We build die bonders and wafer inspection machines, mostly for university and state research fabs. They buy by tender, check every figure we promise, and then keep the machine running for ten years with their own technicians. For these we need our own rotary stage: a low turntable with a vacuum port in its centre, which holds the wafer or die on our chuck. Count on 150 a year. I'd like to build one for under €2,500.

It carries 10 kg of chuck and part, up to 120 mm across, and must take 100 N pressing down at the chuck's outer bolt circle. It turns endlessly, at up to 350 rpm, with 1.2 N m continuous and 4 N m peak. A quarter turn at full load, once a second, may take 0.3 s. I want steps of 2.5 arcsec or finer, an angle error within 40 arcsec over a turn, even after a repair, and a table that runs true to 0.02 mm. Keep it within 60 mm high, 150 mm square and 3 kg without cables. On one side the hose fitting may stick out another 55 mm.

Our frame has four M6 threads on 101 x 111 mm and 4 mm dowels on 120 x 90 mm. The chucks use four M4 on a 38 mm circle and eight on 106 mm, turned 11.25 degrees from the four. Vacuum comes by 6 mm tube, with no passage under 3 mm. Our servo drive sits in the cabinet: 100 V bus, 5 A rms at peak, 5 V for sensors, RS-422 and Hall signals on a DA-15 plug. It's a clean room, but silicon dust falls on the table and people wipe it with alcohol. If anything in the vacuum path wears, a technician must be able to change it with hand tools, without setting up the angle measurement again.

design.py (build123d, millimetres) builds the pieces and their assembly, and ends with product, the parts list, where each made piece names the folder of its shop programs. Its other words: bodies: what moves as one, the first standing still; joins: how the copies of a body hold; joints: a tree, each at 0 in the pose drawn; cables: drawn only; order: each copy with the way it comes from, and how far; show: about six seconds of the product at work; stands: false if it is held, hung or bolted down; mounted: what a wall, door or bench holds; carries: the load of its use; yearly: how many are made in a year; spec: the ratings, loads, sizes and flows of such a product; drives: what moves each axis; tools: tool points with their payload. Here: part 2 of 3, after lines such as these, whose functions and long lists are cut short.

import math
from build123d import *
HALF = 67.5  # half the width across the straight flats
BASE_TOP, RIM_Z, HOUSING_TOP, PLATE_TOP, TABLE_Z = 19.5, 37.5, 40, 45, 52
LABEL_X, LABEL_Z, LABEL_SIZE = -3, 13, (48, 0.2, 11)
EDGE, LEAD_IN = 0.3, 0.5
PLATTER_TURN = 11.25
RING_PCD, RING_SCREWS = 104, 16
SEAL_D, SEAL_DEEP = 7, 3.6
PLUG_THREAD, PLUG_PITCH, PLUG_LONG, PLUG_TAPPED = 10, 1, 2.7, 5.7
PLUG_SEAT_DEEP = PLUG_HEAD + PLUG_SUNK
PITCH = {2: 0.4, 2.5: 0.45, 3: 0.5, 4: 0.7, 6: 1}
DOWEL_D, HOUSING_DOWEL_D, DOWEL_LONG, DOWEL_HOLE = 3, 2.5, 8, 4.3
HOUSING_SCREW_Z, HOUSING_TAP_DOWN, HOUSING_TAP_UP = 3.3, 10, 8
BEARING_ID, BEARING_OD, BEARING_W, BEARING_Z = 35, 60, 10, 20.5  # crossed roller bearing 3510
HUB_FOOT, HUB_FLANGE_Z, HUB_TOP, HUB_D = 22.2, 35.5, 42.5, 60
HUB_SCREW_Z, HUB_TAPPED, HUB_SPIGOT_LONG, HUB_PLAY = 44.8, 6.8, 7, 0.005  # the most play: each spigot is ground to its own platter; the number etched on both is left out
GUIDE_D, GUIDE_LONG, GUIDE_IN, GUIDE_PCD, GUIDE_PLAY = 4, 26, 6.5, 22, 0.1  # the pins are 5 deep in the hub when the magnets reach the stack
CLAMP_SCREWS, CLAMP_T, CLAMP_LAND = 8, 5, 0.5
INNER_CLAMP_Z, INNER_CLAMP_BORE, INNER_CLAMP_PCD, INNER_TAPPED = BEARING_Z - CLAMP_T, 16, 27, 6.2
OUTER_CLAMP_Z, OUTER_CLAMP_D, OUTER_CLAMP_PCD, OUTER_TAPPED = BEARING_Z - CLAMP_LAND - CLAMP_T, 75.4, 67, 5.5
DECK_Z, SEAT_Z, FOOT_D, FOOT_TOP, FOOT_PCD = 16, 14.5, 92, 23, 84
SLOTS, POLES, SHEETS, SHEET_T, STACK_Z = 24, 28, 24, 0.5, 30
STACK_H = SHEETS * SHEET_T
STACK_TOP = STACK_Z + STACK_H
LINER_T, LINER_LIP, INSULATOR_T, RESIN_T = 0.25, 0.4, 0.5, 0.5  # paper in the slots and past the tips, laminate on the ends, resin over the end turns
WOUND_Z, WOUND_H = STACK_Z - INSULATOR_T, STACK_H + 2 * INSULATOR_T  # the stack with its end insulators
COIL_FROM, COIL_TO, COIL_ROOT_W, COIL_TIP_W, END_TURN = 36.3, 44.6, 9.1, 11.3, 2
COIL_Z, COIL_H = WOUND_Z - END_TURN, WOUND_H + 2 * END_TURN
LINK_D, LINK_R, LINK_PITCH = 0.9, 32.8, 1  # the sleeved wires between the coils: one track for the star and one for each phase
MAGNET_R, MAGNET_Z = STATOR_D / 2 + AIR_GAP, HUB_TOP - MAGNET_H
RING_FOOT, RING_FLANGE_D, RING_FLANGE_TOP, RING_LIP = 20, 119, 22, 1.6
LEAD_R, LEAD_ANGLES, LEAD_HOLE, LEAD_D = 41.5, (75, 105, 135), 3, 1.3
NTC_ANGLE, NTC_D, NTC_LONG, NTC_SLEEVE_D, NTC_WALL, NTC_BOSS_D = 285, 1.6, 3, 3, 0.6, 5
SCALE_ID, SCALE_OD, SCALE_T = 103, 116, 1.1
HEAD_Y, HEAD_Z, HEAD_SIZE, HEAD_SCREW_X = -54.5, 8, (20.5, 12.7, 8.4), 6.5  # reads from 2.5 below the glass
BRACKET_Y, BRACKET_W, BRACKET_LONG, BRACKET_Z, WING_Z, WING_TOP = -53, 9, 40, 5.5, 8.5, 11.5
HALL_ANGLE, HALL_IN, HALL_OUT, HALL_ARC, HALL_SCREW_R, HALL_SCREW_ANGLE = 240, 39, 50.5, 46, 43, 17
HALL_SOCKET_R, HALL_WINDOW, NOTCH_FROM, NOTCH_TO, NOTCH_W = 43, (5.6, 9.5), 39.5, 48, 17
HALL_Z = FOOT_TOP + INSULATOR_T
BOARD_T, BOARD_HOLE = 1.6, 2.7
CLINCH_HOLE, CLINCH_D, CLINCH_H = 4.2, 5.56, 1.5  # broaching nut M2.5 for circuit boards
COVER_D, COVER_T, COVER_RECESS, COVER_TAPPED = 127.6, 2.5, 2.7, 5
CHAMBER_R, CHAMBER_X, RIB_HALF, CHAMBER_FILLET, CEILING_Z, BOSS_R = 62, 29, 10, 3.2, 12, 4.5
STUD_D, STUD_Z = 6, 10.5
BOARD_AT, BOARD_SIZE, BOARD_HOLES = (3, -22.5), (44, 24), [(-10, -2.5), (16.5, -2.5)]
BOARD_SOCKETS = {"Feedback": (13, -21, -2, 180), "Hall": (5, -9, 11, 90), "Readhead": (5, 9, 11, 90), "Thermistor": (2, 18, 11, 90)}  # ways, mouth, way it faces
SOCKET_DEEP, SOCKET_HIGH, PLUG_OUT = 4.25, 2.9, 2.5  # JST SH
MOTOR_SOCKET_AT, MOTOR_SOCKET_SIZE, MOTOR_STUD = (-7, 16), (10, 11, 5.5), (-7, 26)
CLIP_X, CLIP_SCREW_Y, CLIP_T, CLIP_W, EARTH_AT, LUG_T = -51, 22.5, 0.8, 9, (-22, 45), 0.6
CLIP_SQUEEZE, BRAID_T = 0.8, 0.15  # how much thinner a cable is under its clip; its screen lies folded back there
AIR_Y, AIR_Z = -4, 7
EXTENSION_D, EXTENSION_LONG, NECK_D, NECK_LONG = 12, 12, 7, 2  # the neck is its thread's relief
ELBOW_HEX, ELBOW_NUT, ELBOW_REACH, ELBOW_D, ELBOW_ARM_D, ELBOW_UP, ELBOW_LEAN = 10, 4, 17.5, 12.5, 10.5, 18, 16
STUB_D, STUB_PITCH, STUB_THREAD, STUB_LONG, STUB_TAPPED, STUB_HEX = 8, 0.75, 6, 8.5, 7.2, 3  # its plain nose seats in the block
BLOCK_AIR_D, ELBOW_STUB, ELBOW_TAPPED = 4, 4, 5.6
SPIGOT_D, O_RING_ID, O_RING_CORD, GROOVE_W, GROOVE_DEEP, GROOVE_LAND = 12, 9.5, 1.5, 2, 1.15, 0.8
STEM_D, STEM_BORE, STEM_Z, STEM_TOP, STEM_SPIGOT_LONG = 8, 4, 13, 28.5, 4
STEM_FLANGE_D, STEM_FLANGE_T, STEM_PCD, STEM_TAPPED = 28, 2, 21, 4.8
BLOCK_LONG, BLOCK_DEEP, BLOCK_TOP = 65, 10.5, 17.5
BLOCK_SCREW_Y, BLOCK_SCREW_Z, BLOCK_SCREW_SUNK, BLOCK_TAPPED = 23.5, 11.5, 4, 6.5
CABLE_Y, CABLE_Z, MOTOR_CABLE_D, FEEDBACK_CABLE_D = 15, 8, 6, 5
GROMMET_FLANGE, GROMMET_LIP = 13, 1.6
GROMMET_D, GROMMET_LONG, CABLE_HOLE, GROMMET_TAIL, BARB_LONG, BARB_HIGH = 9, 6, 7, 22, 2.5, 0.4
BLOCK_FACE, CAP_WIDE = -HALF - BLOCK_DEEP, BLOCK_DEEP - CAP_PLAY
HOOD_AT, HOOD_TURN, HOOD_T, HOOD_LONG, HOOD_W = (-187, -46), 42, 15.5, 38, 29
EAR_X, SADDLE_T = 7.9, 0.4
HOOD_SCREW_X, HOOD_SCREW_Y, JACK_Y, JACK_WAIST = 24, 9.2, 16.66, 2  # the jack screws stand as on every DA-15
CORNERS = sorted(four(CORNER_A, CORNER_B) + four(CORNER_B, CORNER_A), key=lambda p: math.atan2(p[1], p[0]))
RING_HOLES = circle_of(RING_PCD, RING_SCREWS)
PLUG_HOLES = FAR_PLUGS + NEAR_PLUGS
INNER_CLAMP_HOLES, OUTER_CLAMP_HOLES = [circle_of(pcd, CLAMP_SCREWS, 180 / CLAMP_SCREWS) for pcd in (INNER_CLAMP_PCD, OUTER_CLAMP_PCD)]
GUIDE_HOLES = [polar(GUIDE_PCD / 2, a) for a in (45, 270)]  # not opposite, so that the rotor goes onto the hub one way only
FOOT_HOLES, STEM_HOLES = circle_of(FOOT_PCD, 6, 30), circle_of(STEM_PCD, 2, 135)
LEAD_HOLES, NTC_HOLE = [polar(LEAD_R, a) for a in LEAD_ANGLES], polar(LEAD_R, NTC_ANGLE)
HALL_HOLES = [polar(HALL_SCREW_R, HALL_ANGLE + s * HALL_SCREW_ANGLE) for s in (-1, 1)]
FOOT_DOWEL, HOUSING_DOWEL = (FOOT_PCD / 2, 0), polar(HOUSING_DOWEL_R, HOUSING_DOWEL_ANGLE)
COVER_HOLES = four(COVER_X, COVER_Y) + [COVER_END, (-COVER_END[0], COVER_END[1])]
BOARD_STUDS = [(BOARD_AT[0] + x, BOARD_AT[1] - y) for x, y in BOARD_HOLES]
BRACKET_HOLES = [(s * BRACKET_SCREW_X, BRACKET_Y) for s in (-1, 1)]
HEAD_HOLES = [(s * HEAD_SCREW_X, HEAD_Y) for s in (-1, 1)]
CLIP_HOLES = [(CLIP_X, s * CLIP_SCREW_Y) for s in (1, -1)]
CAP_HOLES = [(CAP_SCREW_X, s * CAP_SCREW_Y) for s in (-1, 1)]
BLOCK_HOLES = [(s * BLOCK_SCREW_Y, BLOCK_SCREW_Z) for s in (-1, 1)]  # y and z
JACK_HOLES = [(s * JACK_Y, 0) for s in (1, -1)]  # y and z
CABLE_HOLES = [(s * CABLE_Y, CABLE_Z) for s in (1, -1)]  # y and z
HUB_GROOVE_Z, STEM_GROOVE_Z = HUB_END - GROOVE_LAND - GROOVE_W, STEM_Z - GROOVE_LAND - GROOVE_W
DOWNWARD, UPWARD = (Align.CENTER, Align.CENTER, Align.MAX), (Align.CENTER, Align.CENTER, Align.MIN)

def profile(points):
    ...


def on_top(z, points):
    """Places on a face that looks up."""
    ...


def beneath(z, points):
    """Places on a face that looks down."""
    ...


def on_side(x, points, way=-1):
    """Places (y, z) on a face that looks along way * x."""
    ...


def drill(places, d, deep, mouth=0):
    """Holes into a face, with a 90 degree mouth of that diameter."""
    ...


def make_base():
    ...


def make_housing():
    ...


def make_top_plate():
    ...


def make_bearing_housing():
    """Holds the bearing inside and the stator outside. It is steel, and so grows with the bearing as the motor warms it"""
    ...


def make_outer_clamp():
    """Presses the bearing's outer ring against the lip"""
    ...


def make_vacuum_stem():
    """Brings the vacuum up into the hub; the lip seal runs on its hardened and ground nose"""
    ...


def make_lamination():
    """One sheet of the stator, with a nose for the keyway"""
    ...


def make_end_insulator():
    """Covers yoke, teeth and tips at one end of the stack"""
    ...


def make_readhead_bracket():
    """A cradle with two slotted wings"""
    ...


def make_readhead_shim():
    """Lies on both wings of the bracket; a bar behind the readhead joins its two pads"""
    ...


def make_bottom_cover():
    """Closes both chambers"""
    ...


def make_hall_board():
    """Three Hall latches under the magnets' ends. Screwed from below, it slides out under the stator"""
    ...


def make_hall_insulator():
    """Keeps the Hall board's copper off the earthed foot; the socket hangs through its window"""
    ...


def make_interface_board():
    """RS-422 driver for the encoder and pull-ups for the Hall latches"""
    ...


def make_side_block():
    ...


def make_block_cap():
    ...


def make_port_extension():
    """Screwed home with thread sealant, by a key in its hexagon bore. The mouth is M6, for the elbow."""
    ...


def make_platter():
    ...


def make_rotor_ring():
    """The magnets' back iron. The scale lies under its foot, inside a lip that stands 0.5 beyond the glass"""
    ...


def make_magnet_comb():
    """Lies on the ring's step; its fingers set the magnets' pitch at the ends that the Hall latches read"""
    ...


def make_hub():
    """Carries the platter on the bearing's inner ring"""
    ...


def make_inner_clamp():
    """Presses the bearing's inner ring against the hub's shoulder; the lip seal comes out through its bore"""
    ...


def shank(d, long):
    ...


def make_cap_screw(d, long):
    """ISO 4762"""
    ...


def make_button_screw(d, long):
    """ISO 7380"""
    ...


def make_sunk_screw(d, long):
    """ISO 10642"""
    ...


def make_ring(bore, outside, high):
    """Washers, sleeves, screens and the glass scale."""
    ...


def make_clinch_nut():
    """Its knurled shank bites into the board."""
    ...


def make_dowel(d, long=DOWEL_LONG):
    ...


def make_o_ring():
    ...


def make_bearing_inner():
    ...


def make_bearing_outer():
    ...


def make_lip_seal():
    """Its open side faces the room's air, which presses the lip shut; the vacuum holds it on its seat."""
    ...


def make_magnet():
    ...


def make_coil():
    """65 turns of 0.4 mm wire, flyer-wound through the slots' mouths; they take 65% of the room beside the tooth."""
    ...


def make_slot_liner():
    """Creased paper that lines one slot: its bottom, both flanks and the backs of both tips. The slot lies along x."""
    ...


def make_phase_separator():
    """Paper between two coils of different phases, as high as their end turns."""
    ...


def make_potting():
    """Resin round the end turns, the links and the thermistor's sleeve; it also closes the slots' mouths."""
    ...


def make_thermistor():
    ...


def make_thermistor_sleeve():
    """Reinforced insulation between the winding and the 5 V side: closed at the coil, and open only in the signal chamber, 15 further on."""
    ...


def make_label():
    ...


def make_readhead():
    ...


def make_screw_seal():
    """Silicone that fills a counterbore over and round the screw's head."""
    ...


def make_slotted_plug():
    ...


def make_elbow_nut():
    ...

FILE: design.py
def make_elbow_body():
    """Push-in elbow for 6 mm tube. Its mouth points along z, its arm along x."""
    r, arm = ELBOW_D / 2, ELBOW_REACH - ELBOW_NUT
    with BuildPart() as body:
        revolve(profile([(0, -5.4), (r - 0.5, -5.4, 2), (r - 0.5, 3), (r, 5), (r, ELBOW_UP - 2.5, EDGE), (4, ELBOW_UP - 2.5), (4, ELBOW_UP - 1.5),
                         (r, ELBOW_UP - 1.5), (r, ELBOW_UP, LEAD_IN), (0, ELBOW_UP)]), Axis.Z)
        with BuildSketch(Plane.YZ):
            Circle(ELBOW_ARM_D / 2)
        extrude(amount=arm)
        drill(on_top(ELBOW_UP, [(0, 0)]), 6.1, 13)
        drill(on_top(ELBOW_UP, [(0, 0)]), 4.5, ELBOW_UP + 2)
        drill(on_side(arm, [(0, 0)], 1), 3.2, arm)
        drill(on_side(arm, [(0, 0)], 1), 7, 6)
    return body.part


def make_lead_bush():
    """Lines a motor lead's way through the foot and the deck."""
    with BuildPart() as bush:
        revolve(profile([(0.8, CEILING_Z - FOOT_TOP), (LEAD_HOLE / 2 - 0.02, CEILING_Z - FOOT_TOP, EDGE), (LEAD_HOLE / 2 - 0.02, 0), (2.5, 0), (2.5, 0.8), (0.8, 0.8)]), Axis.Z)
    return bush.part


def make_grommet(cable):
    """Its sleeve runs on through the base's wall, and ends in a barb behind it."""
    sleeve, seat, barb = CABLE_HOLE / 2, GROMMET_D / 2 + 0.15, BARB_LONG - GROMMET_TAIL
    with BuildPart() as grommet:
        revolve(profile([(cable / 2, -GROMMET_TAIL), (sleeve - 0.1, -GROMMET_TAIL), (sleeve + BARB_HIGH, barb), (sleeve, barb), (sleeve, -GROMMET_LONG), (seat, -GROMMET_LONG, LEAD_IN),
                         (seat, 0), (GROMMET_FLANGE / 2, 0), (GROMMET_FLANGE / 2, GROMMET_LIP, EDGE), (cable / 2, GROMMET_LIP)]), Axis.Z)
    return grommet.part


def make_screen(cable):
    """A cable's braid, folded back over the jacket, as the clip squeezes it."""
    return make_ring(cable - CLIP_SQUEEZE, cable - CLIP_SQUEEZE + 2 * BRAID_T, CLIP_W)


def make_cable_clip(cable):
    """Steel P-clip round a cable along x. Its screw draws its two tabs shut under the chamber's ceiling, which squeezes the jacket and earths the screen."""
    reach, top, bore = CLIP_SCREW_Y - CABLE_Y, CEILING_Z - CABLE_Z, (cable - CLIP_SQUEEZE) / 2 + BRAID_T
    with BuildPart() as clip:
        with BuildSketch(Plane.YZ):
            Circle(bore + CLIP_T)
            with Locations((0, top)):
                Rectangle(reach + 3.5, 2 * CLIP_T, align=(Align.MIN, Align.MAX))
            Circle(bore, mode=Mode.SUBTRACT)
        extrude(amount=CLIP_W / 2, both=True)
        drill(on_top(top, [(0, reach)]), 3.2, 2 * CLIP_T)
    return clip.part


def make_ring_terminal():
    """M3 ring with its crimp barrel along x."""
    with BuildPart() as lug:
        with BuildSketch():
            Circle(3)
            Rectangle(5.5, 2.6, align=(Align.MIN, Align.CENTER))
            Circle(1.6, mode=Mode.SUBTRACT)
        extrude(amount=LUG_T)
        with BuildSketch(Plane.YZ.offset(4.5)):
            with Locations((0, 1.5)):
                Circle(1.45)
        extrude(amount=6)
    return lug.part


def make_socket(ways):
    """JST SH header; its mouth lies at x = 0 and faces +x, and the cavity is off centre, as a key."""
    with BuildPart() as socket:
        Box(SOCKET_DEEP, ways + 2, SOCKET_HIGH, align=(Align.MAX, Align.CENTER, Align.MIN))
        extrude(plug_nose(ways), 2.5, dir=(-1, 0, 0), mode=Mode.SUBTRACT)
    return socket.part


def plug_nose(ways, tight=0):
    with BuildSketch(Plane.YZ) as sketch:
        with Locations((0, 1.5)):
            Rectangle(ways + tight, 1.8 + tight)
        with Locations((0, 0.9)):
            Rectangle(ways + 0.8, 0.6)
    return sketch.sketch


def make_plug(ways):
    """JST SH housing with its crimped contacts."""
    with BuildPart() as plug:
        with Locations((0, 0, 0.2)):
            Box(PLUG_OUT, ways + 1.6, SOCKET_HIGH - 0.3, align=(Align.MIN, Align.CENTER, Align.MIN))
        extrude(plug_nose(ways, 0.04), 2.5, dir=(-1, 0, 0))
    return plug.part


def motor_nose(tight=0):
    with BuildSketch(Plane.YZ.offset(-MOTOR_SOCKET_SIZE[0] / 2)) as sketch:
        Trapezoid(9.4 + tight, 3.8 + tight, 75)
    return sketch.sketch


def make_motor_socket():
    ear_z, reach = MOTOR_SOCKET_SIZE[2] / 2, MOTOR_STUD[1] - MOTOR_SOCKET_AT[1]
    with BuildPart() as socket:
        Box(*MOTOR_SOCKET_SIZE)
        with Locations((0, 0, ear_z)):
            Box(6, reach + 3, 1.5, align=(Align.CENTER, Align.MIN, Align.MAX))
        drill(on_top(ear_z, [(0, reach)]), 2.7, 1.5)
        extrude(motor_nose(), 5, dir=(1, 0, 0), mode=Mode.SUBTRACT)
    return socket.part


def make_motor_plug():
    long, wide, high = MOTOR_SOCKET_SIZE
    with BuildPart() as plug:
        with Locations((-long, 0, 0)):
            Box(long, wide - 0.4, high - 0.4)
        extrude(motor_nose(0.04), 5, dir=(1, 0, 0))
    return plug.part


def d_shape(x, wide, high):
    with BuildSketch(Plane.YZ.offset(x)) as sketch:
        Trapezoid(wide + 0.8, high, 80, rotation=180)
        fillet(sketch.vertices(), 2.4)
    return sketch.sketch


def make_dsub_shell():
    """DA-15 male; the face of its flange lies at x = 0, and the pins point to -x."""
    with BuildPart() as shell:
        with BuildSketch(Plane.YZ):
            RectangleRounded(39.2, 12.5, 1)
            with GridLocations(2 * JACK_Y, 0, 2, 1):
                Circle(1.55, mode=Mode.SUBTRACT)
        extrude(amount=0.9)
        extrude(d_shape(0, 26.1, 9.2), 6, dir=(-1, 0, 0))
        extrude(d_shape(0, 25.2, 8.3), 6, dir=(-1, 0, 0), mode=Mode.SUBTRACT)
        with BuildSketch(Plane.YZ):
            for count, z in ((8, 1.42), (7, -1.42)):
                with Locations((0, z)), GridLocations(2.74, 0, count, 1):
                    Circle(0.5)
        extrude(amount=-5.5)
        with BuildSketch(Plane.XY.offset(4.6)):  # earthing dimples
            with Locations((-3, 0)), GridLocations(0, 4.3, 1, 5):
                SlotOverall(3.6, 1.8)
        extrude(amount=-0.25, mode=Mode.SUBTRACT)
    return shell.part


def make_hood_half():
    """The upper half; the lower one is the same piece, turned over."""
    half, top = HOOD_W / 2, HOOD_T / 2
    with BuildPart() as hood:
        with BuildSketch() as outline:
            Polygon((0.9, -half), (29, -half), (HOOD_LONG, -10), (HOOD_LONG, 10), (29, half), (0.9, half), align=None)
            fillet(outline.vertices().filter_by(lambda v: v.X > 1), 3)
        extrude(amount=top)
        fillet(hood.edges().group_by(Axis.Z)[-1].filter_by(lambda e: e.center().X > 1), 1.2)
        with Locations((0.9, 0, 0)):
            Box(EAR_X - 0.9, 39.2, 3.5, align=(Align.MIN, Align.CENTER, Align.MIN))  # ears for the jack screws
        with Locations((0.9, 0, 6.3)):
            Box(2, 22.5, top - 6.3, align=(Align.MAX, Align.CENTER, Align.MIN))  # lip over the flange
        with Locations((0.9, 0, 0)):
            Box(18, 24, top - 2, align=(Align.MIN, Align.CENTER, Align.MIN), mode=Mode.SUBTRACT)
        drill(on_side(HOOD_LONG, [(0, 0)], 1), 7, HOOD_LONG / 2 + 1)
        drill(on_side(EAR_X, JACK_HOLES, 1), JACK_WAIST + 0.2, EAR_X - 0.9)
        with BuildSketch(Plane.XY.offset(top)):
            with Locations((13.5, 0)):
                RectangleRounded(6.5, 17, 1)
            with Locations((29.5, 0)):
                Trapezoid(9, 8.5, 84, rotation=-90)  # ribbed grip
            with Locations((29.5, 0)), GridLocations(1.4, 0, 5, 1):
                Rectangle(0.5, 9, mode=Mode.SUBTRACT)
            with Locations((0.9, 0)), GridLocations(0, 26.5, 1, 2):
                Rectangle(5, 4, align=(Align.MIN, Align.CENTER))  # the cheeks step down beside the lip
        extrude(amount=-0.4, mode=Mode.SUBTRACT)
        drill(on_top(top, [(HOOD_SCREW_X, s * HOOD_SCREW_Y) for s in (-1, 1)]), 2.7, top)
        drill(on_top(top, [(HOOD_SCREW_X, -HOOD_SCREW_Y)]), 5.6, 3)
        with BuildSketch(Plane.XY.offset(top)):
            with Locations((HOOD_SCREW_X, HOOD_SCREW_Y)):
                RegularPolygon(2.55, 6, major_radius=False)
        extrude(amount=-3, mode=Mode.SUBTRACT)
    return hood.part


def make_pan_screw(d, long, head, waist=0):
    """A waist of that length under the head makes it captive."""
    neck = [(d / 2, -waist), (JACK_WAIST / 2, -waist), (JACK_WAIST / 2, 0)] if waist else [(d / 2, 0)]
    with BuildPart() as screw:
        revolve(profile(shank(d, long)[:2] + neck + [(head / 2, 0), (head / 2, 1.8, 0.6), (0, 1.8)]), Axis.Z)
        with Locations((0, 0, 1.8)):
            for turn in (0, 90):
                Box(2.6, 0.6, 1.1, rotation=(0, 0, turn), align=DOWNWARD, mode=Mode.SUBTRACT)
    return screw.part


def make_saddle():
    """Washer under a jack screw's head, across the ears of both halves."""
    with BuildPart() as saddle:
        with BuildSketch():
            RectangleRounded(9, 4.2, 0.8)
            Circle(1.45, mode=Mode.SUBTRACT)
        extrude(amount=SADDLE_T)
    return saddle.part


def make_hood_nut():
    with BuildPart() as nut:
        with BuildSketch():
            RegularPolygon(2.5, 6, major_radius=False)
            Circle(1.25, mode=Mode.SUBTRACT)
        extrude(amount=2)
    return nut.part


def make_boot():
    """Shrink sleeve that builds the feedback cable up to the hood's mouth."""
    with BuildPart() as boot:
        revolve(profile([(FEEDBACK_CABLE_D / 2, -4), (3.5, -4), (3.5, 8.5), (3, 10), (3, 13), (FEEDBACK_CABLE_D / 2, 13)]), Axis.Z)
    return boot.part


def make_ferrule():
    with BuildPart() as ferrule:
        revolve(profile([(0, 0), (1.6, 0), (1.6, 5), (0.8, 6.5), (0.8, 13), (0, 13)]), Axis.Z)
    return ferrule.part


def make_cable_tie(lock, strands):
    with BuildPart() as tie:
        with BuildSketch(Plane.XZ):
            Polygon(*strands, align=None)
            offset(amount=MOTOR_CABLE_D / 2 + 1)
            with BuildSketch(mode=Mode.SUBTRACT):
                Polygon(*strands, align=None)
                offset(amount=MOTOR_CABLE_D / 2 - 0.2)
        extrude(amount=1.5, both=True)
        with Locations((lock[0], 0, lock[1])):
            Box(3.5, 4.5, 4)
    return tie.part


# ---------------------------------------------------------------- Places

TABLE = Rot(0, 0, PLATTER_TURN)
TEETH = [Rot(0, 0, 360 * k / SLOTS) * Pos(0, 0, STACK_Z + STACK_H / 2) for k in range(SLOTS)]
BETWEEN_TEETH = [Rot(0, 0, 180 / SLOTS) * tooth for tooth in TEETH]
PHASE_SLOTS = BETWEEN_TEETH[1::2]  # the coils stand in pairs of one phase
POLE_PLACES = [TABLE * Rot(0, 0, 360 * k / POLES) * Pos(0, 0, MAGNET_Z) for k in range(POLES)]
HALL = Rot(0, 0, HALL_ANGLE) * Pos(0, 0, HALL_Z)
HALL_SOCKET = HALL * Pos(HALL_SOCKET_R - SOCKET_HIGH / 2, 0, -SOCKET_DEEP) * Rot(0, 90, 0)
BOARD = Pos(*BOARD_AT, STUD_Z) * Rot(180, 0, 0)
SOCKET = {name: BOARD * Pos(x, y, BOARD_T) * Rot(0, 0, way) for name, (_, x, y, way) in BOARD_SOCKETS.items()}
MOTOR_Z = STUD_Z - MOTOR_SOCKET_SIZE[2] / 2
MOTOR_SOCKET = Pos(*MOTOR_SOCKET_AT, MOTOR_Z)
ELBOW_FACE = BLOCK_FACE - EXTENSION_LONG
HOOD = Pos(*HOOD_AT, HOOD_T / 2) * Rot(0, 0, HOOD_TURN)
HOOD_HALVES = [HOOD, HOOD * Rot(180, 0, 0)]
JACKET_END = CLIP_X + CLIP_W
NTC_Z = COIL_Z - NTC_WALL
PLUG_SLOTS = (115, 0, 85, 145)

MOTOR_RUN = [(-132, -9, 4), (-149, -28, 4), (-160, -52, 4), (-178, -66, 4), (-201, -59, 4), (-218, -37, 4), (-215, -12, 4), (-188, 24, 5), (-166, 61, 6),
             (-157, 101, 8), (-147, 122, 9), (-126, 124, 9), (-114, 106, 8), (-114, 78, 9), (-119, 27, 14), (-129, -23, 20), (-145, -57, 21), (-171, -72, 22),
             (-195, -67, 20), (-215, -47, 13), (-218, -21, 13), (-197, 15, 19), (-173, 53, 22), (-157, 101, 22), (-143, 126, 24), (-121, 129, 25), (-107, 109, 23),
             (-110, 72, 22), (-122, 29, 22), (-138, -20, 20), (-152, -55, 14), (-174, -70, 11), (-203, -65, 8), (-227, -44, 4), (-234, -15, 4), (-221, 19, 7),
             (-198, 50, 6), (-187, 66, 6), (-169, 103, 9), (-149, 136, 11), (-127, 142, 13), (-110, 127, 13), (-104, 95, 14)]
FEEDBACK_RUN = [(-103, -15, 5), (-123, -19, 3), (-141, -29, 3), (-152, -53, 3), (-174, -73, 3), (-204, -71, 6), (-222, -53, 11), (-224, -24, 15), (-205, 17, 17), (-181, 59, 17),
                (-161, 106, 16), (-144, 124, 17), (-124, 122, 17), (-114, 103, 16), (-118, 65, 16), (-131, 18, 13), (-143, -30, 10), (-157, -63, 8), (-178, -78, 10),
                (-200, -72, 17), (-210, -53, 21), (-208, -21, 20), (-184, 21, 19), (-165, 64, 17), (-155, 100, 14), (-139, 112, 14), (-123, 103, 12), (-120, 77, 6),
                (-124, 35, 5), (-133, -12, 11), (-146, -54, 14), (-166, -71, 16), (-190, -70, 15), (-208, -53, 11), (-210, -29, 12), (-188, 6, 12), (-171, 48, 12),
                (-163, 86, 5), (-154, 104, 4), (-136, 106, 4), (-125, 89, 3), (-126, 55, 6), (-135, 13, 8)]
BREAKOUT_AT, BREAKOUT_WAY, BREAKOUT_LONG = Vector(-106, 68, 15), Vector(-3, -21, 2).normalized(), 21
TAILS = {"white": ((-113, 28, 19), (-1, -2.2, 0.2)), "brown": ((-114, 28, 24), (-1, -1.9, 0.2)), "green": ((-109, 24, 21), (-1, -1.7, 0.2))}  # where each marker begins, and its way
MARKER_LONG, CORE_D = 11, 1.6
EARTH_END = Pos(-111, 9, 21) * Rot(0, 0, -112)
TAG_AT, TAG_WAY, TAG_LONG = (-94, 13, 6), (-15, -6, -1), 16
BOOT_END, PLUG_TAG_LONG = HOOD_LONG + 13, 9
TIES = {  # where each tie crosses the coil and its turn; then its lock and the outermost strands in it, along the tie and high
    "Short tie": ((-192, 46), -35, (5, 2.5), [(-7, 6), (16, 4.5), (20, 12.5), (18, 18), (13, 21), (3.5, 16.5)]),
    "Long tie": ((-183, 61), -40, (66, 2.5), [(-7, 6), (89, 4.5), (83, 23), (79, 26), (12.5, 22), (2, 16.5)]),
    "End tie": ((-122, 60), 0, (22, 15), [(-3, 6), (1, 4.5), (17, 13.5), (17, 18), (9.5, 22), (3, 15.5)]),
}


def pointing(at, way):
    return Plane(at, z_dir=way).location


def tie(name):
    at, turn, lock, strands = TIES[name]
    return Pos(at) * Rot(0, 0, turn) * make_cable_tie(lock, strands)


def tail(colour, along):
    at, way = TAILS[colour]
    return pointing(Vector(at) + Vector(way).normalized() * along, way)


if __name__ == "__main__":
    m3x8, m3x6, m2x6, button, sunk = make_cap_screw(3, 8), make_cap_screw(3, 6), make_cap_screw(2, 6), make_button_screw(2.5, 5), make_sunk_screw(2.5, 6)
    long_screw, block_screw, cap_screw, hub_screw = make_cap_screw(3, 25), make_cap_screw(3, 12), make_cap_screw(3, 8), make_button_screw(4, 8)
    inner_screw, outer_screw = make_sunk_screw(3, 12), make_sunk_screw(3, 10)
    washer, spring_washer, guide_pin, o_ring = make_ring(3.2, 7, 0.5), make_ring(3.1, 5.6, 1), make_dowel(GUIDE_D, GUIDE_LONG), make_o_ring()
    lamination, liner, coil, magnet, seal, plug = make_lamination(), make_slot_liner(), make_coil(), make_magnet(), make_screw_seal(), make_slotted_plug()
    insulator, separator, saddle = make_end_insulator(), make_phase_separator(), make_saddle()
    hood, hood_screw, hood_nut, jack_screw = make_hood_half(), make_pan_screw(2.5, 12, 4.8), make_hood_nut(), make_pan_screw(2.8, 12, 4.2, 7.5 + SADDLE_T)
    hall_socket, hall_plug, lug, ferrule, marker = make_socket(5), make_plug(5), make_ring_terminal(), make_ferrule(), make_ring(CORE_D, 3.6, MARKER_LONG)
    assembly = Compound(children=[
        Location() * make_base(),  # Base-1
        Location() * make_housing(),  # Housing-1
        Location() * make_top_plate(),  # Top plate-1
        Location() * make_bearing_housing(),  # Bearing housing-1
        Location() * make_outer_clamp(),  # Outer clamp-1
        Location() * make_vacuum_stem(),  # Vacuum stem-1
        Pos(0, 0, COVER_RECESS - COVER_T) * make_bottom_cover(),  # Bottom cover-1
        Pos(0, 0, BEARING_Z) * make_bearing_outer(),  # Bearing outer ring-1
        *[Pos(0, 0, STACK_Z + k * SHEET_T) * lamination for k in range(SHEETS)],  # Lamination
        *[Pos(0, 0, z) * insulator for z in (WOUND_Z, STACK_TOP)],  # End insulator
        *[slot * liner for slot in BETWEEN_TEETH],  # Slot liner
        *[tooth * coil for tooth in TEETH],  # Coil
        *[slot * separator for slot in PHASE_SLOTS],  # Phase separator
        Location() * make_potting(),  # Potting-1
        *[p * make_lead_bush() for p in on_top(FOOT_TOP, LEAD_HOLES)],  # Lead bush
        Pos(*NTC_HOLE, NTC_Z) * make_thermistor(),  # Thermistor-1
        Pos(*NTC_HOLE, COIL_Z) * make_thermistor_sleeve(),  # Thermistor sleeve-1
        Pos(0, BRACKET_Y, 0) * make_readhead_bracket(),  # Readhead bracket-1
        Pos(0, BRACKET_Y, WING_TOP) * make_readhead_shim(),  # Readhead shim-1
        Pos(0, HEAD_Y, HEAD_Z) * make_readhead(),  # Readhead-1
        HALL * make_hall_board(),  # Hall board-1
        HALL * Pos(0, 0, -INSULATOR_T) * make_hall_insulator(),  # Hall insulator-1
        BOARD * make_interface_board(),  # Interface board-1
        HALL_SOCKET * hall_socket,  # Sensor socket-1
        SOCKET["Hall"] * hall_socket,  # Hall socket-1
        SOCKET["Feedback"] * make_socket(13),  # Feedback socket-1
        SOCKET["Readhead"] * make_socket(5),  # Readhead socket-1
        SOCKET["Thermistor"] * make_socket(2),  # Thermistor socket-1
        *[place * hall_plug for place in (HALL_SOCKET, SOCKET["Hall"])],  # Hall plug
        SOCKET["Feedback"] * make_plug(13),  # Feedback plug-1
        SOCKET["Readhead"] * make_plug(5),  # Readhead plug-1
        SOCKET["Thermistor"] * make_plug(2),  # Thermistor plug-1
        MOTOR_SOCKET * make_motor_socket(),  # Motor socket-1
        MOTOR_SOCKET * make_motor_plug(),  # Motor plug-1
        Pos(CLIP_X, CABLE_Y, CABLE_Z) * make_cable_clip(MOTOR_CABLE_D),  # Motor cable clip-1
        Pos(CLIP_X, -CABLE_Y, CABLE_Z) * Rot(0, 0, 180) * make_cable_clip(FEEDBACK_CABLE_D),  # Feedback cable clip-1
        on_side(CLIP_X + CLIP_W / 2, CABLE_HOLES)[0] * make_screen(MOTOR_CABLE_D),  # Motor screen-1
        on_side(CLIP_X + CLIP_W / 2, CABLE_HOLES)[1] * make_screen(FEEDBACK_CABLE_D),  # Feedback screen-1
        on_side(JACKET_END, CABLE_HOLES)[0] * make_ring(MOTOR_CABLE_D, 7, 4),  # Jacket sleeve-1
        *[place * lug for place in (Pos(*EARTH_AT, CEILING_Z) * Rot(0, 0, -90) * Rot(180, 0, 0), EARTH_END)],  # Earth terminal

        TABLE * make_platter(),  # Platter-1
        TABLE * make_rotor_ring(),  # Rotor ring-1
        TABLE * make_hub(),  # Hub-1
        TABLE * make_inner_clamp(),  # Inner clamp-1
        Pos(0, 0, BEARING_Z) * make_bearing_inner(),  # Bearing inner ring-1
        Pos(0, 0, HUB_FOOT) * make_lip_seal(),  # Lip seal-1
        Pos(0, 0, RING_FOOT - SCALE_T) * make_ring(SCALE_ID, SCALE_OD, SCALE_T),  # Scale-1
        TABLE * Pos(0, 0, MAGNET_Z) * make_magnet_comb(),  # Magnet comb-1
        *[pole * magnet for pole in POLE_PLACES[1::2]],  # Magnet
        *[pole * magnet for pole in POLE_PLACES[::2]],  # South magnet
        *[TABLE * p * Rot(0, 0, turn) * plug for p, turn in zip(on_top(TABLE_Z - PLUG_SEAT_DEEP, PLUG_HOLES), PLUG_SLOTS)],  # Slotted plug

        Location() * make_side_block(),  # Side block-1
        Location() * make_block_cap(),  # Block cap-1
        on_side(BLOCK_FACE, [(AIR_Y, AIR_Z)])[0] * make_port_extension(),  # Port extension-1
        on_side(ELBOW_FACE, [(AIR_Y, AIR_Z)])[0] * make_elbow_nut(),  # Elbow nut-1
        Pos(ELBOW_FACE - ELBOW_REACH, AIR_Y, AIR_Z) * Rot(ELBOW_LEAN, 0, 0) * make_elbow_body(),  # Elbow body-1
        on_side(BLOCK_FACE, CABLE_HOLES)[0] * make_grommet(MOTOR_CABLE_D),  # Motor grommet-1
        on_side(BLOCK_FACE, CABLE_HOLES)[1] * make_grommet(FEEDBACK_CABLE_D),  # Feedback grommet-1
        Pos(LABEL_X, -HALF - LABEL_SIZE[1] / 2, LABEL_Z) * make_label(),  # Label-1

        Pos(0, 0, STEM_GROOVE_Z + GROOVE_W / 2) * o_ring,  # O-ring-1
        Pos(0, 0, HUB_GROOVE_Z + GROOVE_W / 2) * o_ring,  # O-ring-2
        on_side(-HALF - GROOVE_DEEP / 2, [(AIR_Y, AIR_Z)])[0] * o_ring,  # O-ring-3
        Pos(*FOOT_DOWEL, SEAT_Z - DOWEL_LONG / 2) * make_dowel(DOWEL_D),  # Dowel-1
        *[TABLE * p * guide_pin for p in beneath(HUB_TOP + GUIDE_IN, GUIDE_HOLES)],  # Guide pin
        Pos(*HOUSING_DOWEL, BASE_TOP - DOWEL_LONG / 2) * make_dowel(HOUSING_DOWEL_D),  # Housing dowel-1

        *[p * long_screw for p in beneath(HOUSING_SCREW_Z, CORNERS)],  # Housing screw
        *[p * m3x8 for p in on_top(PLATE_TOP - SEAL_DEEP, CORNERS)],  # Top plate screw
        *[p * seal for p in on_top(PLATE_TOP - SEAL_DEEP, CORNERS)],  # Screw seal
        *[TABLE * p * seal for p in on_top(TABLE_Z - SEAL_DEEP, RING_HOLES)],  # Screw seal
        *[TABLE * p * make_cap_screw(3, 10) for p in on_top(TABLE_Z - SEAL_DEEP, RING_HOLES)],  # Platter screw
        *[TABLE * p * hub_screw for p in on_top(HUB_SCREW_Z, PLUG_HOLES)],  # Hub screw
        *[TABLE * p * inner_screw for p in beneath(INNER_CLAMP_Z, INNER_CLAMP_HOLES)],  # Inner clamp screw
        *[p * outer_screw for p in beneath(OUTER_CLAMP_Z, OUTER_CLAMP_HOLES)],  # Outer clamp screw
        *[p * m3x8 for p in beneath(CEILING_Z, FOOT_HOLES)],  # Foot screw
        *[p * sunk for p in on_top(STEM_Z + STEM_FLANGE_T, STEM_HOLES)],  # Stem screw
        *[p * sunk for p in beneath(COVER_RECESS - COVER_T, COVER_HOLES)],  # Cover screw
        *[p * make_clinch_nut() for p in on_top(HALL_Z + BOARD_T, HALL_HOLES)],  # Board nut
        *[p * make_cap_screw(2.5, 12) for p in beneath(SEAT_Z, HALL_HOLES)],  # Hall screw
        *[p * button for p in beneath(STUD_Z - BOARD_T, BOARD_STUDS) + beneath(STUD_Z - 1.5, [MOTOR_STUD])],  # Board screw
        *[p * m2x6 for p in beneath(BRACKET_Z, HEAD_HOLES)],  # Readhead screw
        *[p * m3x8 for p in beneath(WING_Z - 0.5, BRACKET_HOLES)],  # Bracket screw
        *[p * m3x6 for p in beneath(CEILING_Z - 2 * CLIP_T, CLIP_HOLES) + beneath(CEILING_Z - LUG_T - 1, [EARTH_AT])],  # Wiring screw
        *[p * block_screw for p in on_side(BLOCK_FACE + BLOCK_SCREW_SUNK, BLOCK_HOLES)],  # Block screw
        *[p * cap_screw for p in on_top(BLOCK_TOP + 1.5, CAP_HOLES)],  # Cap screw
        *[p * washer for p in on_top(BLOCK_TOP, CAP_HOLES) + beneath(WING_Z, BRACKET_HOLES)],  # Washer
        *[p * spring_washer for p in on_top(BLOCK_TOP + 0.5, CAP_HOLES) + beneath(CEILING_Z - LUG_T, [EARTH_AT])],  # Spring washer

        HOOD * make_dsub_shell(),  # Plug shell-1
        *[half * hood for half in HOOD_HALVES],  # Hood half
        *[half * Pos(HOOD_SCREW_X, -HOOD_SCREW_Y, HOOD_T / 2 - 3) * hood_screw for half in HOOD_HALVES],  # Hood screw
        *[half * Pos(HOOD_SCREW_X, HOOD_SCREW_Y, HOOD_T / 2 - 3) * hood_nut for half in HOOD_HALVES],  # Hood nut
        *[HOOD * p * jack_screw for p in on_side(EAR_X + SADDLE_T, JACK_HOLES, 1)],  # Jack screw
        *[HOOD * p * saddle for p in on_side(EAR_X, JACK_HOLES, 1)],  # Saddle washer
        HOOD * on_side(HOOD_LONG, [(0, 0)], 1)[0] * make_boot(),  # Plug boot-1
        pointing(BREAKOUT_AT, BREAKOUT_WAY) * make_ring(MOTOR_CABLE_D, 7.4, BREAKOUT_LONG),  # Breakout sleeve-1
        *[tail(colour, 0) * marker for colour in TAILS],  # Lead marker
        *[tail(colour, MARKER_LONG + 3) * ferrule for colour in TAILS],  # Ferrule
        EARTH_END * on_side(6, [(0, 1.5)], 1)[0] * make_ring(2.9, 4.2, 8),  # Terminal sleeve-1
        pointing(TAG_AT, TAG_WAY) * make_ring(MOTOR_CABLE_D, 7, TAG_LONG),  # Cable marker-1
        HOOD * on_side(BOOT_END, [(0, 0)], 1)[0] * make_ring(FEEDBACK_CABLE_D, 5.8, PLUG_TAG_LONG),  # Plug marker-1
        tie("Short tie"),  # Short tie-1
        tie("Long tie"),  # Long tie-1
        tie("End tie"),  # End tie-1
    ])


# ---------------------------------------------------------------- The product

def copies(name, last, first=1):
    return [f"{name}-{k}" for k in range(first, last + 1)]


def spot(place, point=(0, 0, 0), way=(0, 0, 1)):
    """A point and a direction, given in a piece's coordinates, as a station of a cable."""
    at = (place * Pos(point)).position
    return list(at), list((place * Pos(Vector(point) + Vector(way))).position - at)


def cable(d, finish, *stations):
    """A station is (point, direction), or a point, where the cable runs on from the one before to the one after."""
    points = [Vector(s if len(s) == 3 else s[0]) for s in stations]
    legs = [b - a for a, b in zip(points, points[1:])]
    ways = [legs[k] / legs[k].length ** 2 + legs[k - 1] / legs[k - 1].length ** 2 if len(s) == 3 else Vector(s[1]) for k, s in enumerate(stations)]
    return {"d": d, "finish": finish, "through": [["base", list(p), list(w.normalized())] for p, w in zip(points, ways)]}


def link(first, second, track):
    """The sleeved wire from one coil to another: it passes over the outer tracks, and runs round in its own."""
    a, b, r, z = 360 * first / SLOTS, 360 * second / SLOTS, LINK_R + LINK_PITCH * track, WOUND_Z + WOUND_H + LINK_PITCH / 2
    way, steps = math.copysign(1, b - a), 2 * math.ceil(abs(b - a) / 40)
    along = [spot(Rot(0, 0, a + (b - a) * k / steps), (r, 0, z), (0, way, 0)) for k in range(1, steps)]
    ends = [spot(Rot(0, 0, angle), (COIL_FROM, 0, z + LINK_PITCH), (out, way, 0)) for angle, out in ((a, -1), (b, 1))]
    return cable(LINK_D, "white plastic", ends[0], *along, ends[1])


def thermistor_lead(side):
    """Down the sleeve, and in a loop to its plug."""
    x, y = NTC_HOLE[0], NTC_HOLE[1] + 0.35 * side
    return cable(0.6, "white plastic", ((x, y, NTC_Z - NTC_LONG), DOWN), ((x, y, CEILING_Z - 0.5), DOWN), ((15, y - 3, 7), (1, -0.8, -0.1)), ((22, y - 6.5, 6.5), RIGHT),
                 ((26 - 0.35 * side, -43.5, 7), BACK), plug_back(SOCKET["Thermistor"], -1, side / 2))


def hall_core(k):
    """One of the Hall lead's five wires, counted from the middle one."""
    z = 7.5 + 0.7 * k
    return cable(0.6, "grey plastic", plug_back(HALL_SOCKET, 1, k), ((-16, -41, z), (0.8, -0.6, 0)), ((-12, -42, z), RIGHT), plug_back(SOCKET["Hall"], -1, k))


def plug_back(place, way, contact=0):
    return spot(place, (PLUG_OUT, contact, SOCKET_HIGH / 2), (way, 0, 0))


def screws(name, size):
    return {name: {"bought": size, "finish": "stainless steel"}}


def put(names, way=None, travel=None, **more):
    return {"put": [names] if isinstance(names, str) else names, **({"from": way, "travel": travel} if way else {}), **more}


UP, DOWN, LEFT, RIGHT, FRONT, BACK = [0, 0, 1], [0, 0, -1], [-1, 0, 0], [1, 0, 0], [0, -1, 0], [0, 1, 0]
NICKEL = "#b9b3a8 satin nickel"
BEARING = "crossed roller bearing CRBH 3510 A UU T1 P4, 35 x 60 x 10, preloaded"
ELBOW = "push-in swivel elbow M6 for 6 mm tube, with gasket"
DSUB = "DA-15 male plug with two-piece hood, screws and boot"
MOTOR_BACK, MOTOR_FRONT = MOTOR_SOCKET_AT[0] + MOTOR_SOCKET_SIZE[0] / 2, MOTOR_SOCKET_AT[0] - 1.5 * MOTOR_SOCKET_SIZE[0]
POLE_Y = [MOTOR_SOCKET_AT[1] + dy for dy in (-3.2, 0, 3.2)]
LEAD_WAYS = [[((12, 35, 6.5), (0.3, -1, 0)), ((13, 24, 7.5), FRONT)], [((-5.5, 38, 6.5), (1, -0.4, 0)), (4, 34, 6.5), ((8.5, 25, 7.5), FRONT)],
             [((-24, 31, 6.5), (1, 0.3, 0)), (-7, 32.5, 6.5), ((4.5, 25.5, 8), FRONT)]]
# White is U, green V and brown W. From the lead, white's and green's coils are wound + - - + + - - +, and brown's the other way round.
PHASES = [[angle * SLOTS // 360 - 6 * pair - k for pair in range(4) for k in (0, 1)] for angle in LEAD_ANGLES]  # each phase's teeth, from its lead to the star
READHEAD_LOOP = [((5.5, -35, 4.3), BACK), ((5.5, -26, 4.3), BACK), ((-4, -16.5, 4.3), LEFT), ((-13.5, -26, 4.3), FRONT), ((-13.5, -35, 4.3), FRONT),
                 ((-5, -44, 4.1), RIGHT), ((3.5, -44.5, 4.3), (1, 0, 0.15))]  # under the interface board; the lead is 110 long
BREAKOUT = pointing(BREAKOUT_AT, BREAKOUT_WAY)
MAGNETS = copies("Magnet", POLES // 2) + copies("South magnet", POLES // 2)
TURNING = (["Platter-1", "Rotor ring-1", "Hub-1", "Inner clamp-1", "Bearing inner ring-1", "Lip seal-1", "Scale-1", "O-ring-2", "Magnet comb-1"] + MAGNETS + copies("Guide pin", 2)
           + copies("Slotted plug", 4) + copies("Screw seal", 24, 9) + copies("Platter screw", RING_SCREWS) + copies("Hub screw", 4) + copies("Inner clamp screw", CLAMP_SCREWS))


def threads(places, d, deep, pitch=None, male=False):
    return [{"male": male, "d": d, "pitch": pitch or PITCH[d], "from": list(p.position), "to": list((p * Pos(0, 0, -deep)).position)} for p in places]


def made(folder, material, finish, **more):
    return {"folder": folder, "material": material, "finish": finish, **more}


def bought(name, material, finish, grams, **more):
    return {"bought": name, "material": material, "finish": finish, "grams": grams, **more}


product = {
    "name": "Direct-drive rotary stage with vacuum port",
    "yearly": 150,
    "pieces": {
        "Base": made("base", "aluminium 6061-T6", NICKEL),
        "Housing": made("housing", "aluminium 6061-T6", NICKEL),
        "Top plate": made("top_plate", "aluminium 6061-T6", NICKEL),
        "Platter": made("platter", "aluminium 6061-T6", NICKEL),
        "Side block": made("side_block", "aluminium 6061-T6", NICKEL, threads=threads(on_side(BLOCK_FACE, [(AIR_Y, AIR_Z)]), STUB_D, STUB_TAPPED, STUB_PITCH)),
        "Block cap": made("block_cap", "stainless steel 304", "stainless steel"),
        "Port extension": made("port_extension", "brass C360", "nickel", threads=threads([Location()], STUB_D, STUB_THREAD, STUB_PITCH, True)),
        "Bearing housing": made("bearing_housing", "steel C45", "nickel"),
        "Hub": made("hub", "stainless steel 303", "stainless steel"),
        "Inner clamp": made("inner_clamp", "stainless steel 303", "stainless steel"),
        "Outer clamp": made("outer_clamp", "stainless steel 303", "stainless steel"),
        "Vacuum stem": made("vacuum_stem", "stainless steel 420", "stainless steel"),
        "Rotor ring": made("rotor_ring", "mild steel S235", "nickel"),
        "Lamination": made("lamination", "electrical steel M400-50A", "steel"),
        "End insulator": made("end_insulator", "phenolic laminate", "#8a5a2b plastic"),
        "Hall insulator": made("hall_insulator", "phenolic laminate", "#8a5a2b plastic"),
        "Magnet comb": made("magnet_comb", "aluminium 5052-H32", "aluminium"),
        "Readhead shim": made("readhead_shim", "stainless steel 304", "stainless steel"),
        "Readhead bracket": made("readhead_bracket", "aluminium 6061-T6", "aluminium"),
        "Bottom cover": made("bottom_cover", "aluminium 5052-H32", "aluminium"),
        "Hall board": made("hall_board", "FR4", "green plastic"),
        "Interface board": made("interface_board", "FR4", "green plastic"),

        "Bearing inner ring": bought(BEARING, "steel", "steel", 55),
        "Bearing outer ring": bought(BEARING, "steel", "steel", 75),
        "Coil": bought("motor winding, 65 turns of 0.4 mm enamelled copper wire, class H", "copper", "copper", 3),  # the wire is bought, and wound here
        "Slot liner": bought("creased aramid paper slot liner 0.25 mm, class H", "aramid paper", "#e6dcc0 plastic", 0.09),
        "Phase separator": bought("aramid paper strip 0.25 mm, class H", "aramid paper", "#e6dcc0 plastic", 0.04),
        "Potting": bought("heat-conducting epoxy potting resin, class F", "epoxy", "black plastic", 14),
        "Magnet": bought("neodymium arc magnet N42SH, 15 x 8.4 x 2, north pole inside", "neodymium", "nickel", 1.9),
        "South magnet": bought("neodymium arc magnet N42SH, 15 x 8.4 x 2, south pole inside", "neodymium", "nickel", 1.9),
        "Thermistor": bought("glass bead NTC thermistor 10 kilohm with PTFE leads", "glass", "#c8862a plastic", 0.02),
        "Thermistor sleeve": bought("closed-end insulating sleeve 3 x 0.6, polyester film faced inside and out with aramid paper, 4 kV, class F", "aramid paper", "#e6dcc0 plastic", 0.1),
        "Scale": bought("glass encoder ring scale 116 x 103, 16384 lines with index", "glass", "chrome", 6),
        "Readhead": bought("reflective optical encoder readhead 5 V 0.9 W, 40-fold interpolation", "aluminium", "black plastic", 5,
                           threads=threads(beneath(0, [(x, 0) for x, _ in HEAD_HOLES]), 2, 5)),
        "Lip seal": bought("rotary shaft lip seal 8 x 14 x 4, FKM with PTFE-faced lip, packed with PFPE vacuum grease", "rubber FKM", "black rubber", 0.6),
        "O-ring": {"bought": "ORING 9.5x1.5", "material": "rubber FKM"},
        "Elbow nut": bought(ELBOW, "brass", "brass", 3, threads=threads([Location()], 6, ELBOW_STUB, male=True)),
        "Elbow body": bought(ELBOW, "PBT", "#c4c6c6 plastic", 3),
        "Slotted plug": bought("slotted blanking plug M10 x 1", "PA6", "black plastic", 0.3,  # sold longer, and cut down to clear the hub's screw
                               threads=threads([Location()], PLUG_THREAD, PLUG_LONG, PLUG_PITCH, True)),
        "Screw seal": bought("RTV silicone adhesive sealant, translucent", "silicone", "#9a9ea6 plastic", 0.07),
        "Label": bought("self-adhesive polyester label 48 x 11", "PET", "white plastic", 0.1),
        "Lead bush": bought(f"insulating cable bush {LEAD_HOLE} x {FOOT_TOP - CEILING_Z}", "PA6", "white plastic", 0.1),
        "Jacket sleeve": bought("shrink sleeve 7 mm", "PVC", "black rubber", 0.1),
        "Motor grommet": bought("sleeve grommet for 6 mm cable", "rubber", "black rubber", 0.5),
        "Feedback grommet": bought("sleeve grommet for 5 mm cable", "rubber", "black rubber", 0.5),
        "Motor cable clip": bought("tinned steel P-clip screen and cable clamp 5.5 x 9", "steel", "tin", 1.8),
        "Feedback cable clip": bought("tinned steel P-clip screen and cable clamp 4.5 x 9", "steel", "tin", 1.7),
        "Motor screen": bought("tinned copper braid of the screened motor cable", "copper", "tin", 0.2),
        "Feedback screen": bought("tinned copper braid of the screened feedback cable", "copper", "tin", 0.2),
        "Sensor socket": bought("JST BM05B-SRSS-TB socket, 5 ways", "PA6", "#e8e2cf plastic", 0.1),
        "Hall socket": bought("JST SM05B-SRSS-TB socket, 5 ways", "PA6", "#e8e2cf plastic", 0.1),
        "Feedback socket": bought("JST SM13B-SRSS-TB socket, 13 ways", "PA6", "#e8e2cf plastic", 0.2),
        "Readhead socket": bought("JST SM05B-SRSS-TB socket, 5 ways", "PA6", "#e8e2cf plastic", 0.1),
        "Thermistor socket": bought("JST SM02B-SRSS-TB socket, 2 ways", "PA6", "#e8e2cf plastic", 0.1),
        "Thermistor plug": bought("JST SHR-02V-S plug, 2 ways", "PA6", "white plastic", 0.1),
        "Hall plug": bought("JST SHR-05V-S plug, 5 ways", "PA6", "white plastic", 0.1),
        "Feedback plug": bought("JST SHR-13V-S plug, 13 ways", "PA6", "white plastic", 0.2),
        "Readhead plug": bought("JST SHR-05V-S plug, 5 ways", "PA6", "white plastic", 0.1),
        "Motor socket": bought("keyed motor connector socket with ear, 3 poles, 250 V 10 A", "PA6 V0", "yellow plastic", 1.5),
        "Motor plug": bought("keyed motor connector plug, 3 poles, 250 V 10 A", "PA6 V0", "yellow plastic", 1.5),
        "Earth terminal": bought("crimp ring terminal M3 for 0.5 mm2", "copper", "tin", 0.5),
        "Terminal sleeve": bought("shrink sleeve 4 mm", "PVC", "#b5cc2e plastic", 0.1),
        "Breakout sleeve": bought("shrink sleeve 8 mm", "PVC", "black rubber", 0.4),
        "Cable marker": bought("clear marker sleeve for 6 mm cable", "PVC", "#b4b8ba plastic", 0.2),
        "Plug marker": bought("clear marker sleeve for 5 mm cable", "PVC", "#6c6e70 plastic", 0.1),
        **{name: bought("cable tie 3 mm", "PA6", "#b0262e plastic", 0.4) for name in TIES},
        "Lead marker": bought("wire marker sleeve", "PVC", "white plastic", 0.1),
        "Ferrule": bought("insulated wire ferrule terminal 0.5 mm2", "copper", "#dcdcdc plastic", 0.1),
        "Plug shell": bought(DSUB, "steel", "nickel", 7),
        "Hood half": bought(DSUB, "ABS", "#737573 plastic", 5),
        "Hood screw": bought(DSUB, "steel", "nickel", 0.6, threads=threads([Location()], 2.5, 12, male=True)),
        "Hood nut": bought(DSUB, "steel", "nickel", 0.3, threads=threads([Pos(0, 0, 2)], 2.5, 2)),
        "Jack screw": bought(DSUB, "steel", "nickel", 0.7),
        "Saddle washer": bought(DSUB, "steel", "nickel", 0.1),
        "Plug boot": bought(DSUB, "PVC", "black rubber", 0.3),
        "Dowel": {"bought": "ISO2338 3x8"},
        "Guide pin": {"bought": "ISO2338 4x26"},
        "Housing dowel": {"bought": "ISO2338 2.5x8"},
        "Board nut": bought("knurled broaching nut KF2-M2.5", "steel", "tin", 0.3, threads=threads([Pos(0, 0, CLINCH_H)], 2.5, 2 * CLINCH_H)),
        "Washer": {"bought": "ISO7089 M3", "finish": "stainless steel"},
        "Spring washer": bought("DIN 7980 spring lock washer M3", "stainless steel", "stainless steel", 0.1),
        **screws("Housing screw", "ISO4762 M3x25"), **screws("Top plate screw", "ISO4762 M3x8"), **screws("Platter screw", "ISO4762 M3x10"),
        **screws("Hub screw", "ISO7380 M4x8"), **screws("Inner clamp screw", "ISO10642 M3x12"), **screws("Outer clamp screw", "ISO10642 M3x10"),
        **screws("Foot screw", "ISO4762 M3x8"), **screws("Stem screw", "ISO10642 M2.5x6"), **screws("Cover screw", "ISO10642 M2.5x6"),
        **screws("Board screw", "ISO7380 M2.5x5"), **screws("Readhead screw", "ISO4762 M2x6"), **screws("Bracket screw", "ISO4762 M3x8"),
        **screws("Wiring screw", "ISO4762 M3x6"), **screws("Block screw", "ISO4762 M3x12"), **screws("Cap screw", "ISO4762 M3x8"),
        **screws("Hall screw", "ISO4762 M2.5x12"),
    },
    "bodies": {"base": ["Base-1"], "table": TURNING},
    "joints": [{"name": "theta", "type": "hinge", "on": "base", "moves": "table", "at": [0, 0, BEARING_Z + BEARING_W / 2], "axis": UP}],
    # 1.1 N m an ampere, 3.1 ohm a phase: 1.1 A and 11 W of heat rated, 3.9 A peak. At 350 rpm the winding gives 33 V peak between phases.
    "drives": [{"joint": "theta", "by": ["Coil-6", "Magnet-3"], "rated": 1.2, "peak": 4, "speed": 2100, "brake": False}],
    "tools": [{"on": "Platter-1", "at": [0, 0, TABLE_Z], "payload_kg": 10}],
    # Thread locker on the screws of the bearing (1.1 N m, crosswise), the turning link and the readhead, and sealant on the port extension, are left out
    "joins": [
        ["Lamination-1", "Bearing housing-1", "glue"],  # the whole stack is bonded to its seat
        *[[f"Lamination-{k + 1}", f"Lamination-{k}", "glue"] for k in range(1, SHEETS)],
        ["End insulator-1", "Lamination-1", "glue"], ["End insulator-2", f"Lamination-{SHEETS}", "glue"],
        *[[liner, f"Lamination-{SHEETS}", "glue"] for liner in copies("Slot liner", SLOTS)],
        *[[name, "Potting-1", "glue"] for name in copies("End insulator", 2) + copies("Coil", SLOTS) + copies("Phase separator", SLOTS // 2) + ["Thermistor sleeve-1"]],
        ["Thermistor-1", "Thermistor sleeve-1", "glue"], ["Hall insulator-1", "Hall board-1", "glue"],
        *[[name, "Rotor ring-1", "glue"] for name in MAGNETS + ["Magnet comb-1"]],
        ["Scale-1", "Rotor ring-1", "glue"], ["Label-1", "Base-1", "glue"], ["Lip seal-1", "Hub-1", "press"],
        *[[seal, "Top plate-1" if k < 8 else "Platter-1", "glue"] for k, seal in enumerate(copies("Screw seal", 24))],
        ["Dowel-1", "Base-1", "press"], ["Housing dowel-1", "Base-1", "press"], *[[pin, "Platter-1", "press"] for pin in copies("Guide pin", 2)],
        *[[bush, "Bearing housing-1", "glue"] for bush in copies("Lead bush", 3)],
        *[[nut, "Hall board-1", "press"] for nut in copies("Board nut", 2)],
        ["Motor grommet-1", "Side block-1", "press"], ["Feedback grommet-1", "Side block-1", "press"],
        ["Sensor socket-1", "Hall board-1", "solder"], *[[f"{name} socket-1", "Interface board-1", "solder"] for name in BOARD_SOCKETS],
        ["Hall plug-1", "Sensor socket-1", "press"], ["Hall plug-2", "Hall socket-1", "press"],
        *[[f"{name} plug-1", f"{name} socket-1", "press"] for name in ("Feedback", "Readhead", "Thermistor", "Motor")],  # friction locks
        *[[f"{name} cable clip-1", f"{name} screen-1", "clamp"] for name in ("Motor", "Feedback")],
        ["Elbow body-1", "Elbow nut-1", "press"],  # a swivel, stiff on its O-ring
        ["Terminal sleeve-1", "Earth terminal-2", "crimp"],  # shrunk on
    ],
    # Supply, from the servo drive in the host's cabinet:
    #   motor: three phases from a 100 V bus, 1.1 A rated and 3.9 A peak, limited by the drive; grey screened cable 4 x 0.5 mm2, motor plug and socket, three leads to the winding; earth to its own screw
    #   signals: 5 V, 0.35 A, fused in the drive; black screened cable of twisted pairs, AWG 28, pin to pin from the DA-15 plug to J1 of the interface board
    #   screens: each is clamped all round to the base by its clip; outside, the motor's joins the earth lead under the breakout sleeve, and the feedback's drain wire ends on the DA-15's shell
    #   readhead: 5 V, 0.18 A, on J2; its A, B and index leave through the board's RS-422 driver
    #   Hall latches: 5 V, 10 mA, on J3, by the Hall lead's five wires
    #   thermistor: on J4, by its own two leads and plug
    #   no brake; the host's stop button removes the torque at the drive
    # A jacketed signal cable is drawn up to its plug, without the cores that fan out there; the contacts go into the plugs once the cables are threaded
    "cables": [
        cable(MOTOR_CABLE_D, "#7d8286 rubber", ((JACKET_END, CABLE_Y, CABLE_Z), LEFT), ((BLOCK_FACE - 3, CABLE_Y, CABLE_Z), LEFT),
              *[spot(pointing(TAG_AT, TAG_WAY), (0, 0, z)) for z in (0, TAG_LONG)], *MOTOR_RUN,
              spot(BREAKOUT), spot(BREAKOUT, (0, 0, BREAKOUT_LONG - 2))),
        cable(FEEDBACK_CABLE_D, "black rubber", (plug_back(SOCKET["Feedback"], 1)[0], LEFT), ((JACKET_END, -CABLE_Y, CABLE_Z), LEFT), ((BLOCK_FACE - 3, -CABLE_Y, CABLE_Z), LEFT), *FEEDBACK_RUN,
              *[spot(HOOD, (x, 0, 0), LEFT) for x in (BOOT_END + PLUG_TAG_LONG, BOOT_END, HOOD_LONG - 4)]),
        cable(0.8, "tin", spot(HOOD, (HOOD_LONG - 4, 2, 0), LEFT), spot(HOOD, (17, 2, 0), LEFT), spot(HOOD, (0.9, 10, 0), LEFT)),
        *[cable(CORE_D, f"{colour} plastic", ((JACKET_END, CABLE_Y + dy, CABLE_Z), RIGHT), ((-33, CABLE_Y + dy, CABLE_Z), RIGHT), ((MOTOR_FRONT, y, MOTOR_Z), RIGHT))
          for colour, y, dy in zip(TAILS, POLE_Y, (-1.7, 0, 1.7))],
        cable(CORE_D, "#b5cc2e plastic", ((JACKET_END, CABLE_Y + 1, CABLE_Z - 1.7), RIGHT), (-31, 19, 6), ((EARTH_AT[0], EARTH_AT[1] - 10.5, CEILING_Z - 1.5), BACK)),
        *[cable(LEAD_D, f"{colour} plastic", ((*hole, COIL_Z), DOWN), ((*hole, CEILING_Z), DOWN), *way, ((MOTOR_BACK, y, MOTOR_Z), LEFT))
          for colour, hole, way, y in zip(TAILS, LEAD_HOLES, LEAD_WAYS, POLE_Y)],
        *[link(a, b, track) for track, teeth in enumerate(PHASES, 1) for a, b in zip(teeth, teeth[1:])],
        *[link(a[-1], b[-1], 0) for a, b in zip(PHASES, PHASES[1:])],
        *[hall_core(k) for k in range(-2, 3)],
        cable(2, "black rubber", ((5.5, HEAD_Y + HEAD_SIZE[1] / 2, 9.5), BACK), *READHEAD_LOOP, plug_back(SOCKET["Readhead"], -1)),
        *[thermistor_lead(side) for side in (1, -1)],
        *[cable(CORE_D, f"{colour} plastic", spot(BREAKOUT, (dx, dy, BREAKOUT_LONG - 2)), spot(tail(colour, 0)), spot(tail(colour, MARKER_LONG + 3)))
          for colour, dx, dy in zip(TAILS, (1.2, -1.2, 0), (0, 0, 1.2))],
        cable(CORE_D, "#b5cc2e plastic", spot(BREAKOUT, (0, -1.2, BREAKOUT_LONG - 2)), (-112, 20, 13), (-116, 3, 13), ((-119, -9, 14), (-0.3, -1, 0.3)), ((-120, -13, 18), UP),
              spot(EARTH_END, (14.5, 0, 1.5), LEFT), spot(EARTH_END, (10.5, 0, 1.5), LEFT)),
    ],
    "order": [
        {"group": "thermistor", "steps": [put("Thermistor sleeve-1"), put("Thermistor-1", DOWN, 18)]},
        # The stator is potted under vacuum in a mould, and flash-tested: 1.2 kV to the stack, 2.4 kV to the thermistor.
        {"group": "stator", "steps": [
            put("End insulator-1"), *[put(sheet, UP, 5) for sheet in copies("Lamination", SHEETS) + ["End insulator-2"]],
            put(copies("Slot liner", SLOTS), UP, 15), put(copies("Coil", SLOTS), in_place="wound"), put(copies("Phase separator", SLOTS // 2), UP, 20),
            put("@thermistor", DOWN, 5), put("Potting-1", in_place="poured")]},
        {"group": "Hall unit", "steps": [put("Hall board-1"), put(copies("Board nut", 2), UP, 5), put("Sensor socket-1", DOWN, 5), put("Hall insulator-1", DOWN, 8)]},
        {"group": "hub", "steps": [put("Hub-1"), put("Lip seal-1", DOWN, 8), put("O-ring-2", UP, 8)]},
        {"group": "rotor", "steps": [
            put("Platter-1"), put(copies("Guide pin", 2), DOWN, 10), put("Rotor ring-1", DOWN, 8), put(copies("Platter screw", RING_SCREWS), UP, 16),
            put("Magnet comb-1", DOWN, 15), *[put(magnet, DOWN, 25) for magnet in MAGNETS]]},
        {"group": "spindle", "steps": [
            put("Bearing housing-1"), put("@hub", UP, 25), put(["Bearing inner ring-1", "Bearing outer ring-1"], DOWN, 20),
            put("Inner clamp-1", DOWN, 12), put(copies("Inner clamp screw", CLAMP_SCREWS), DOWN, 16),
            put("Outer clamp-1", DOWN, 10), put(copies("Outer clamp screw", CLAMP_SCREWS), DOWN, 14),
            put(copies("Lead bush", 3), UP, 30), put("@Hall unit", UP, 30), put(copies("Hall screw", 2), DOWN, 16), put("@stator", UP, 35),
            # The guide pins hold the magnets 0.4 off the teeth all the way; four long M4 screws in the jacking threads let the rotor down against their pull, and lift it again.
            put("@rotor", UP, 35), put(copies("Hub screw", 4), UP, 18),
            # The scale comes last. With the spindle upside down and turning on its own bearing, its track is centred to 0.003 under a microscope, and the glue is then cured by UV.
            put("Scale-1", DOWN, 10)]},
        {"group": "stem", "steps": [put("Vacuum stem-1"), put("O-ring-1", DOWN, 6)]},
        *[{"group": f"{name} clamp", "steps": [put(f"{name} screen-1"), put(f"{name} cable clip-1", RIGHT, 12)]} for name in ("Motor", "Feedback")],
        *[{"group": f"jack {k}", "steps": [put(f"Jack screw-{k}"), put(f"Saddle washer-{k}", spot(HOOD, way=LEFT)[1], 15)]} for k in (1, 2)],
        {"group": "block", "steps": [put("Side block-1"), put("O-ring-3", RIGHT, 4)]},
        {"group": "reader", "steps": [put("Readhead bracket-1"), put("Readhead-1", UP, 8), put(copies("Readhead screw", 2), DOWN, 9), put("Readhead shim-1", UP, 8)]},
        {"group": "interface", "steps": [put("Interface board-1"), put([f"{name} socket-1" for name in BOARD_SOCKETS], DOWN, 5)]},
        {"group": "plug", "steps": [
            put("Hood half-2"), put("@jack 1", UP, 10), put("@jack 2", UP, 10), put("Plug shell-1", spot(HOOD, way=LEFT)[1], 8), put("Plug boot-1", UP, 8),
            put("Hood half-1", UP, 10),
            put("Hood nut-1", UP, 5), put("Hood nut-2", DOWN, 5), put("Hood screw-1", UP, 16), put("Hood screw-2", DOWN, 16)]},
        {"group": "earth lead", "steps": [put("Earth terminal-2"), put("Terminal sleeve-1", spot(EARTH_END, way=RIGHT)[1], 10)]},
        put("Base-1"), put(["Dowel-1", "Housing dowel-1"], UP, 12), put("@stem", UP, 12), put(copies("Stem screw", 2), UP, 20),
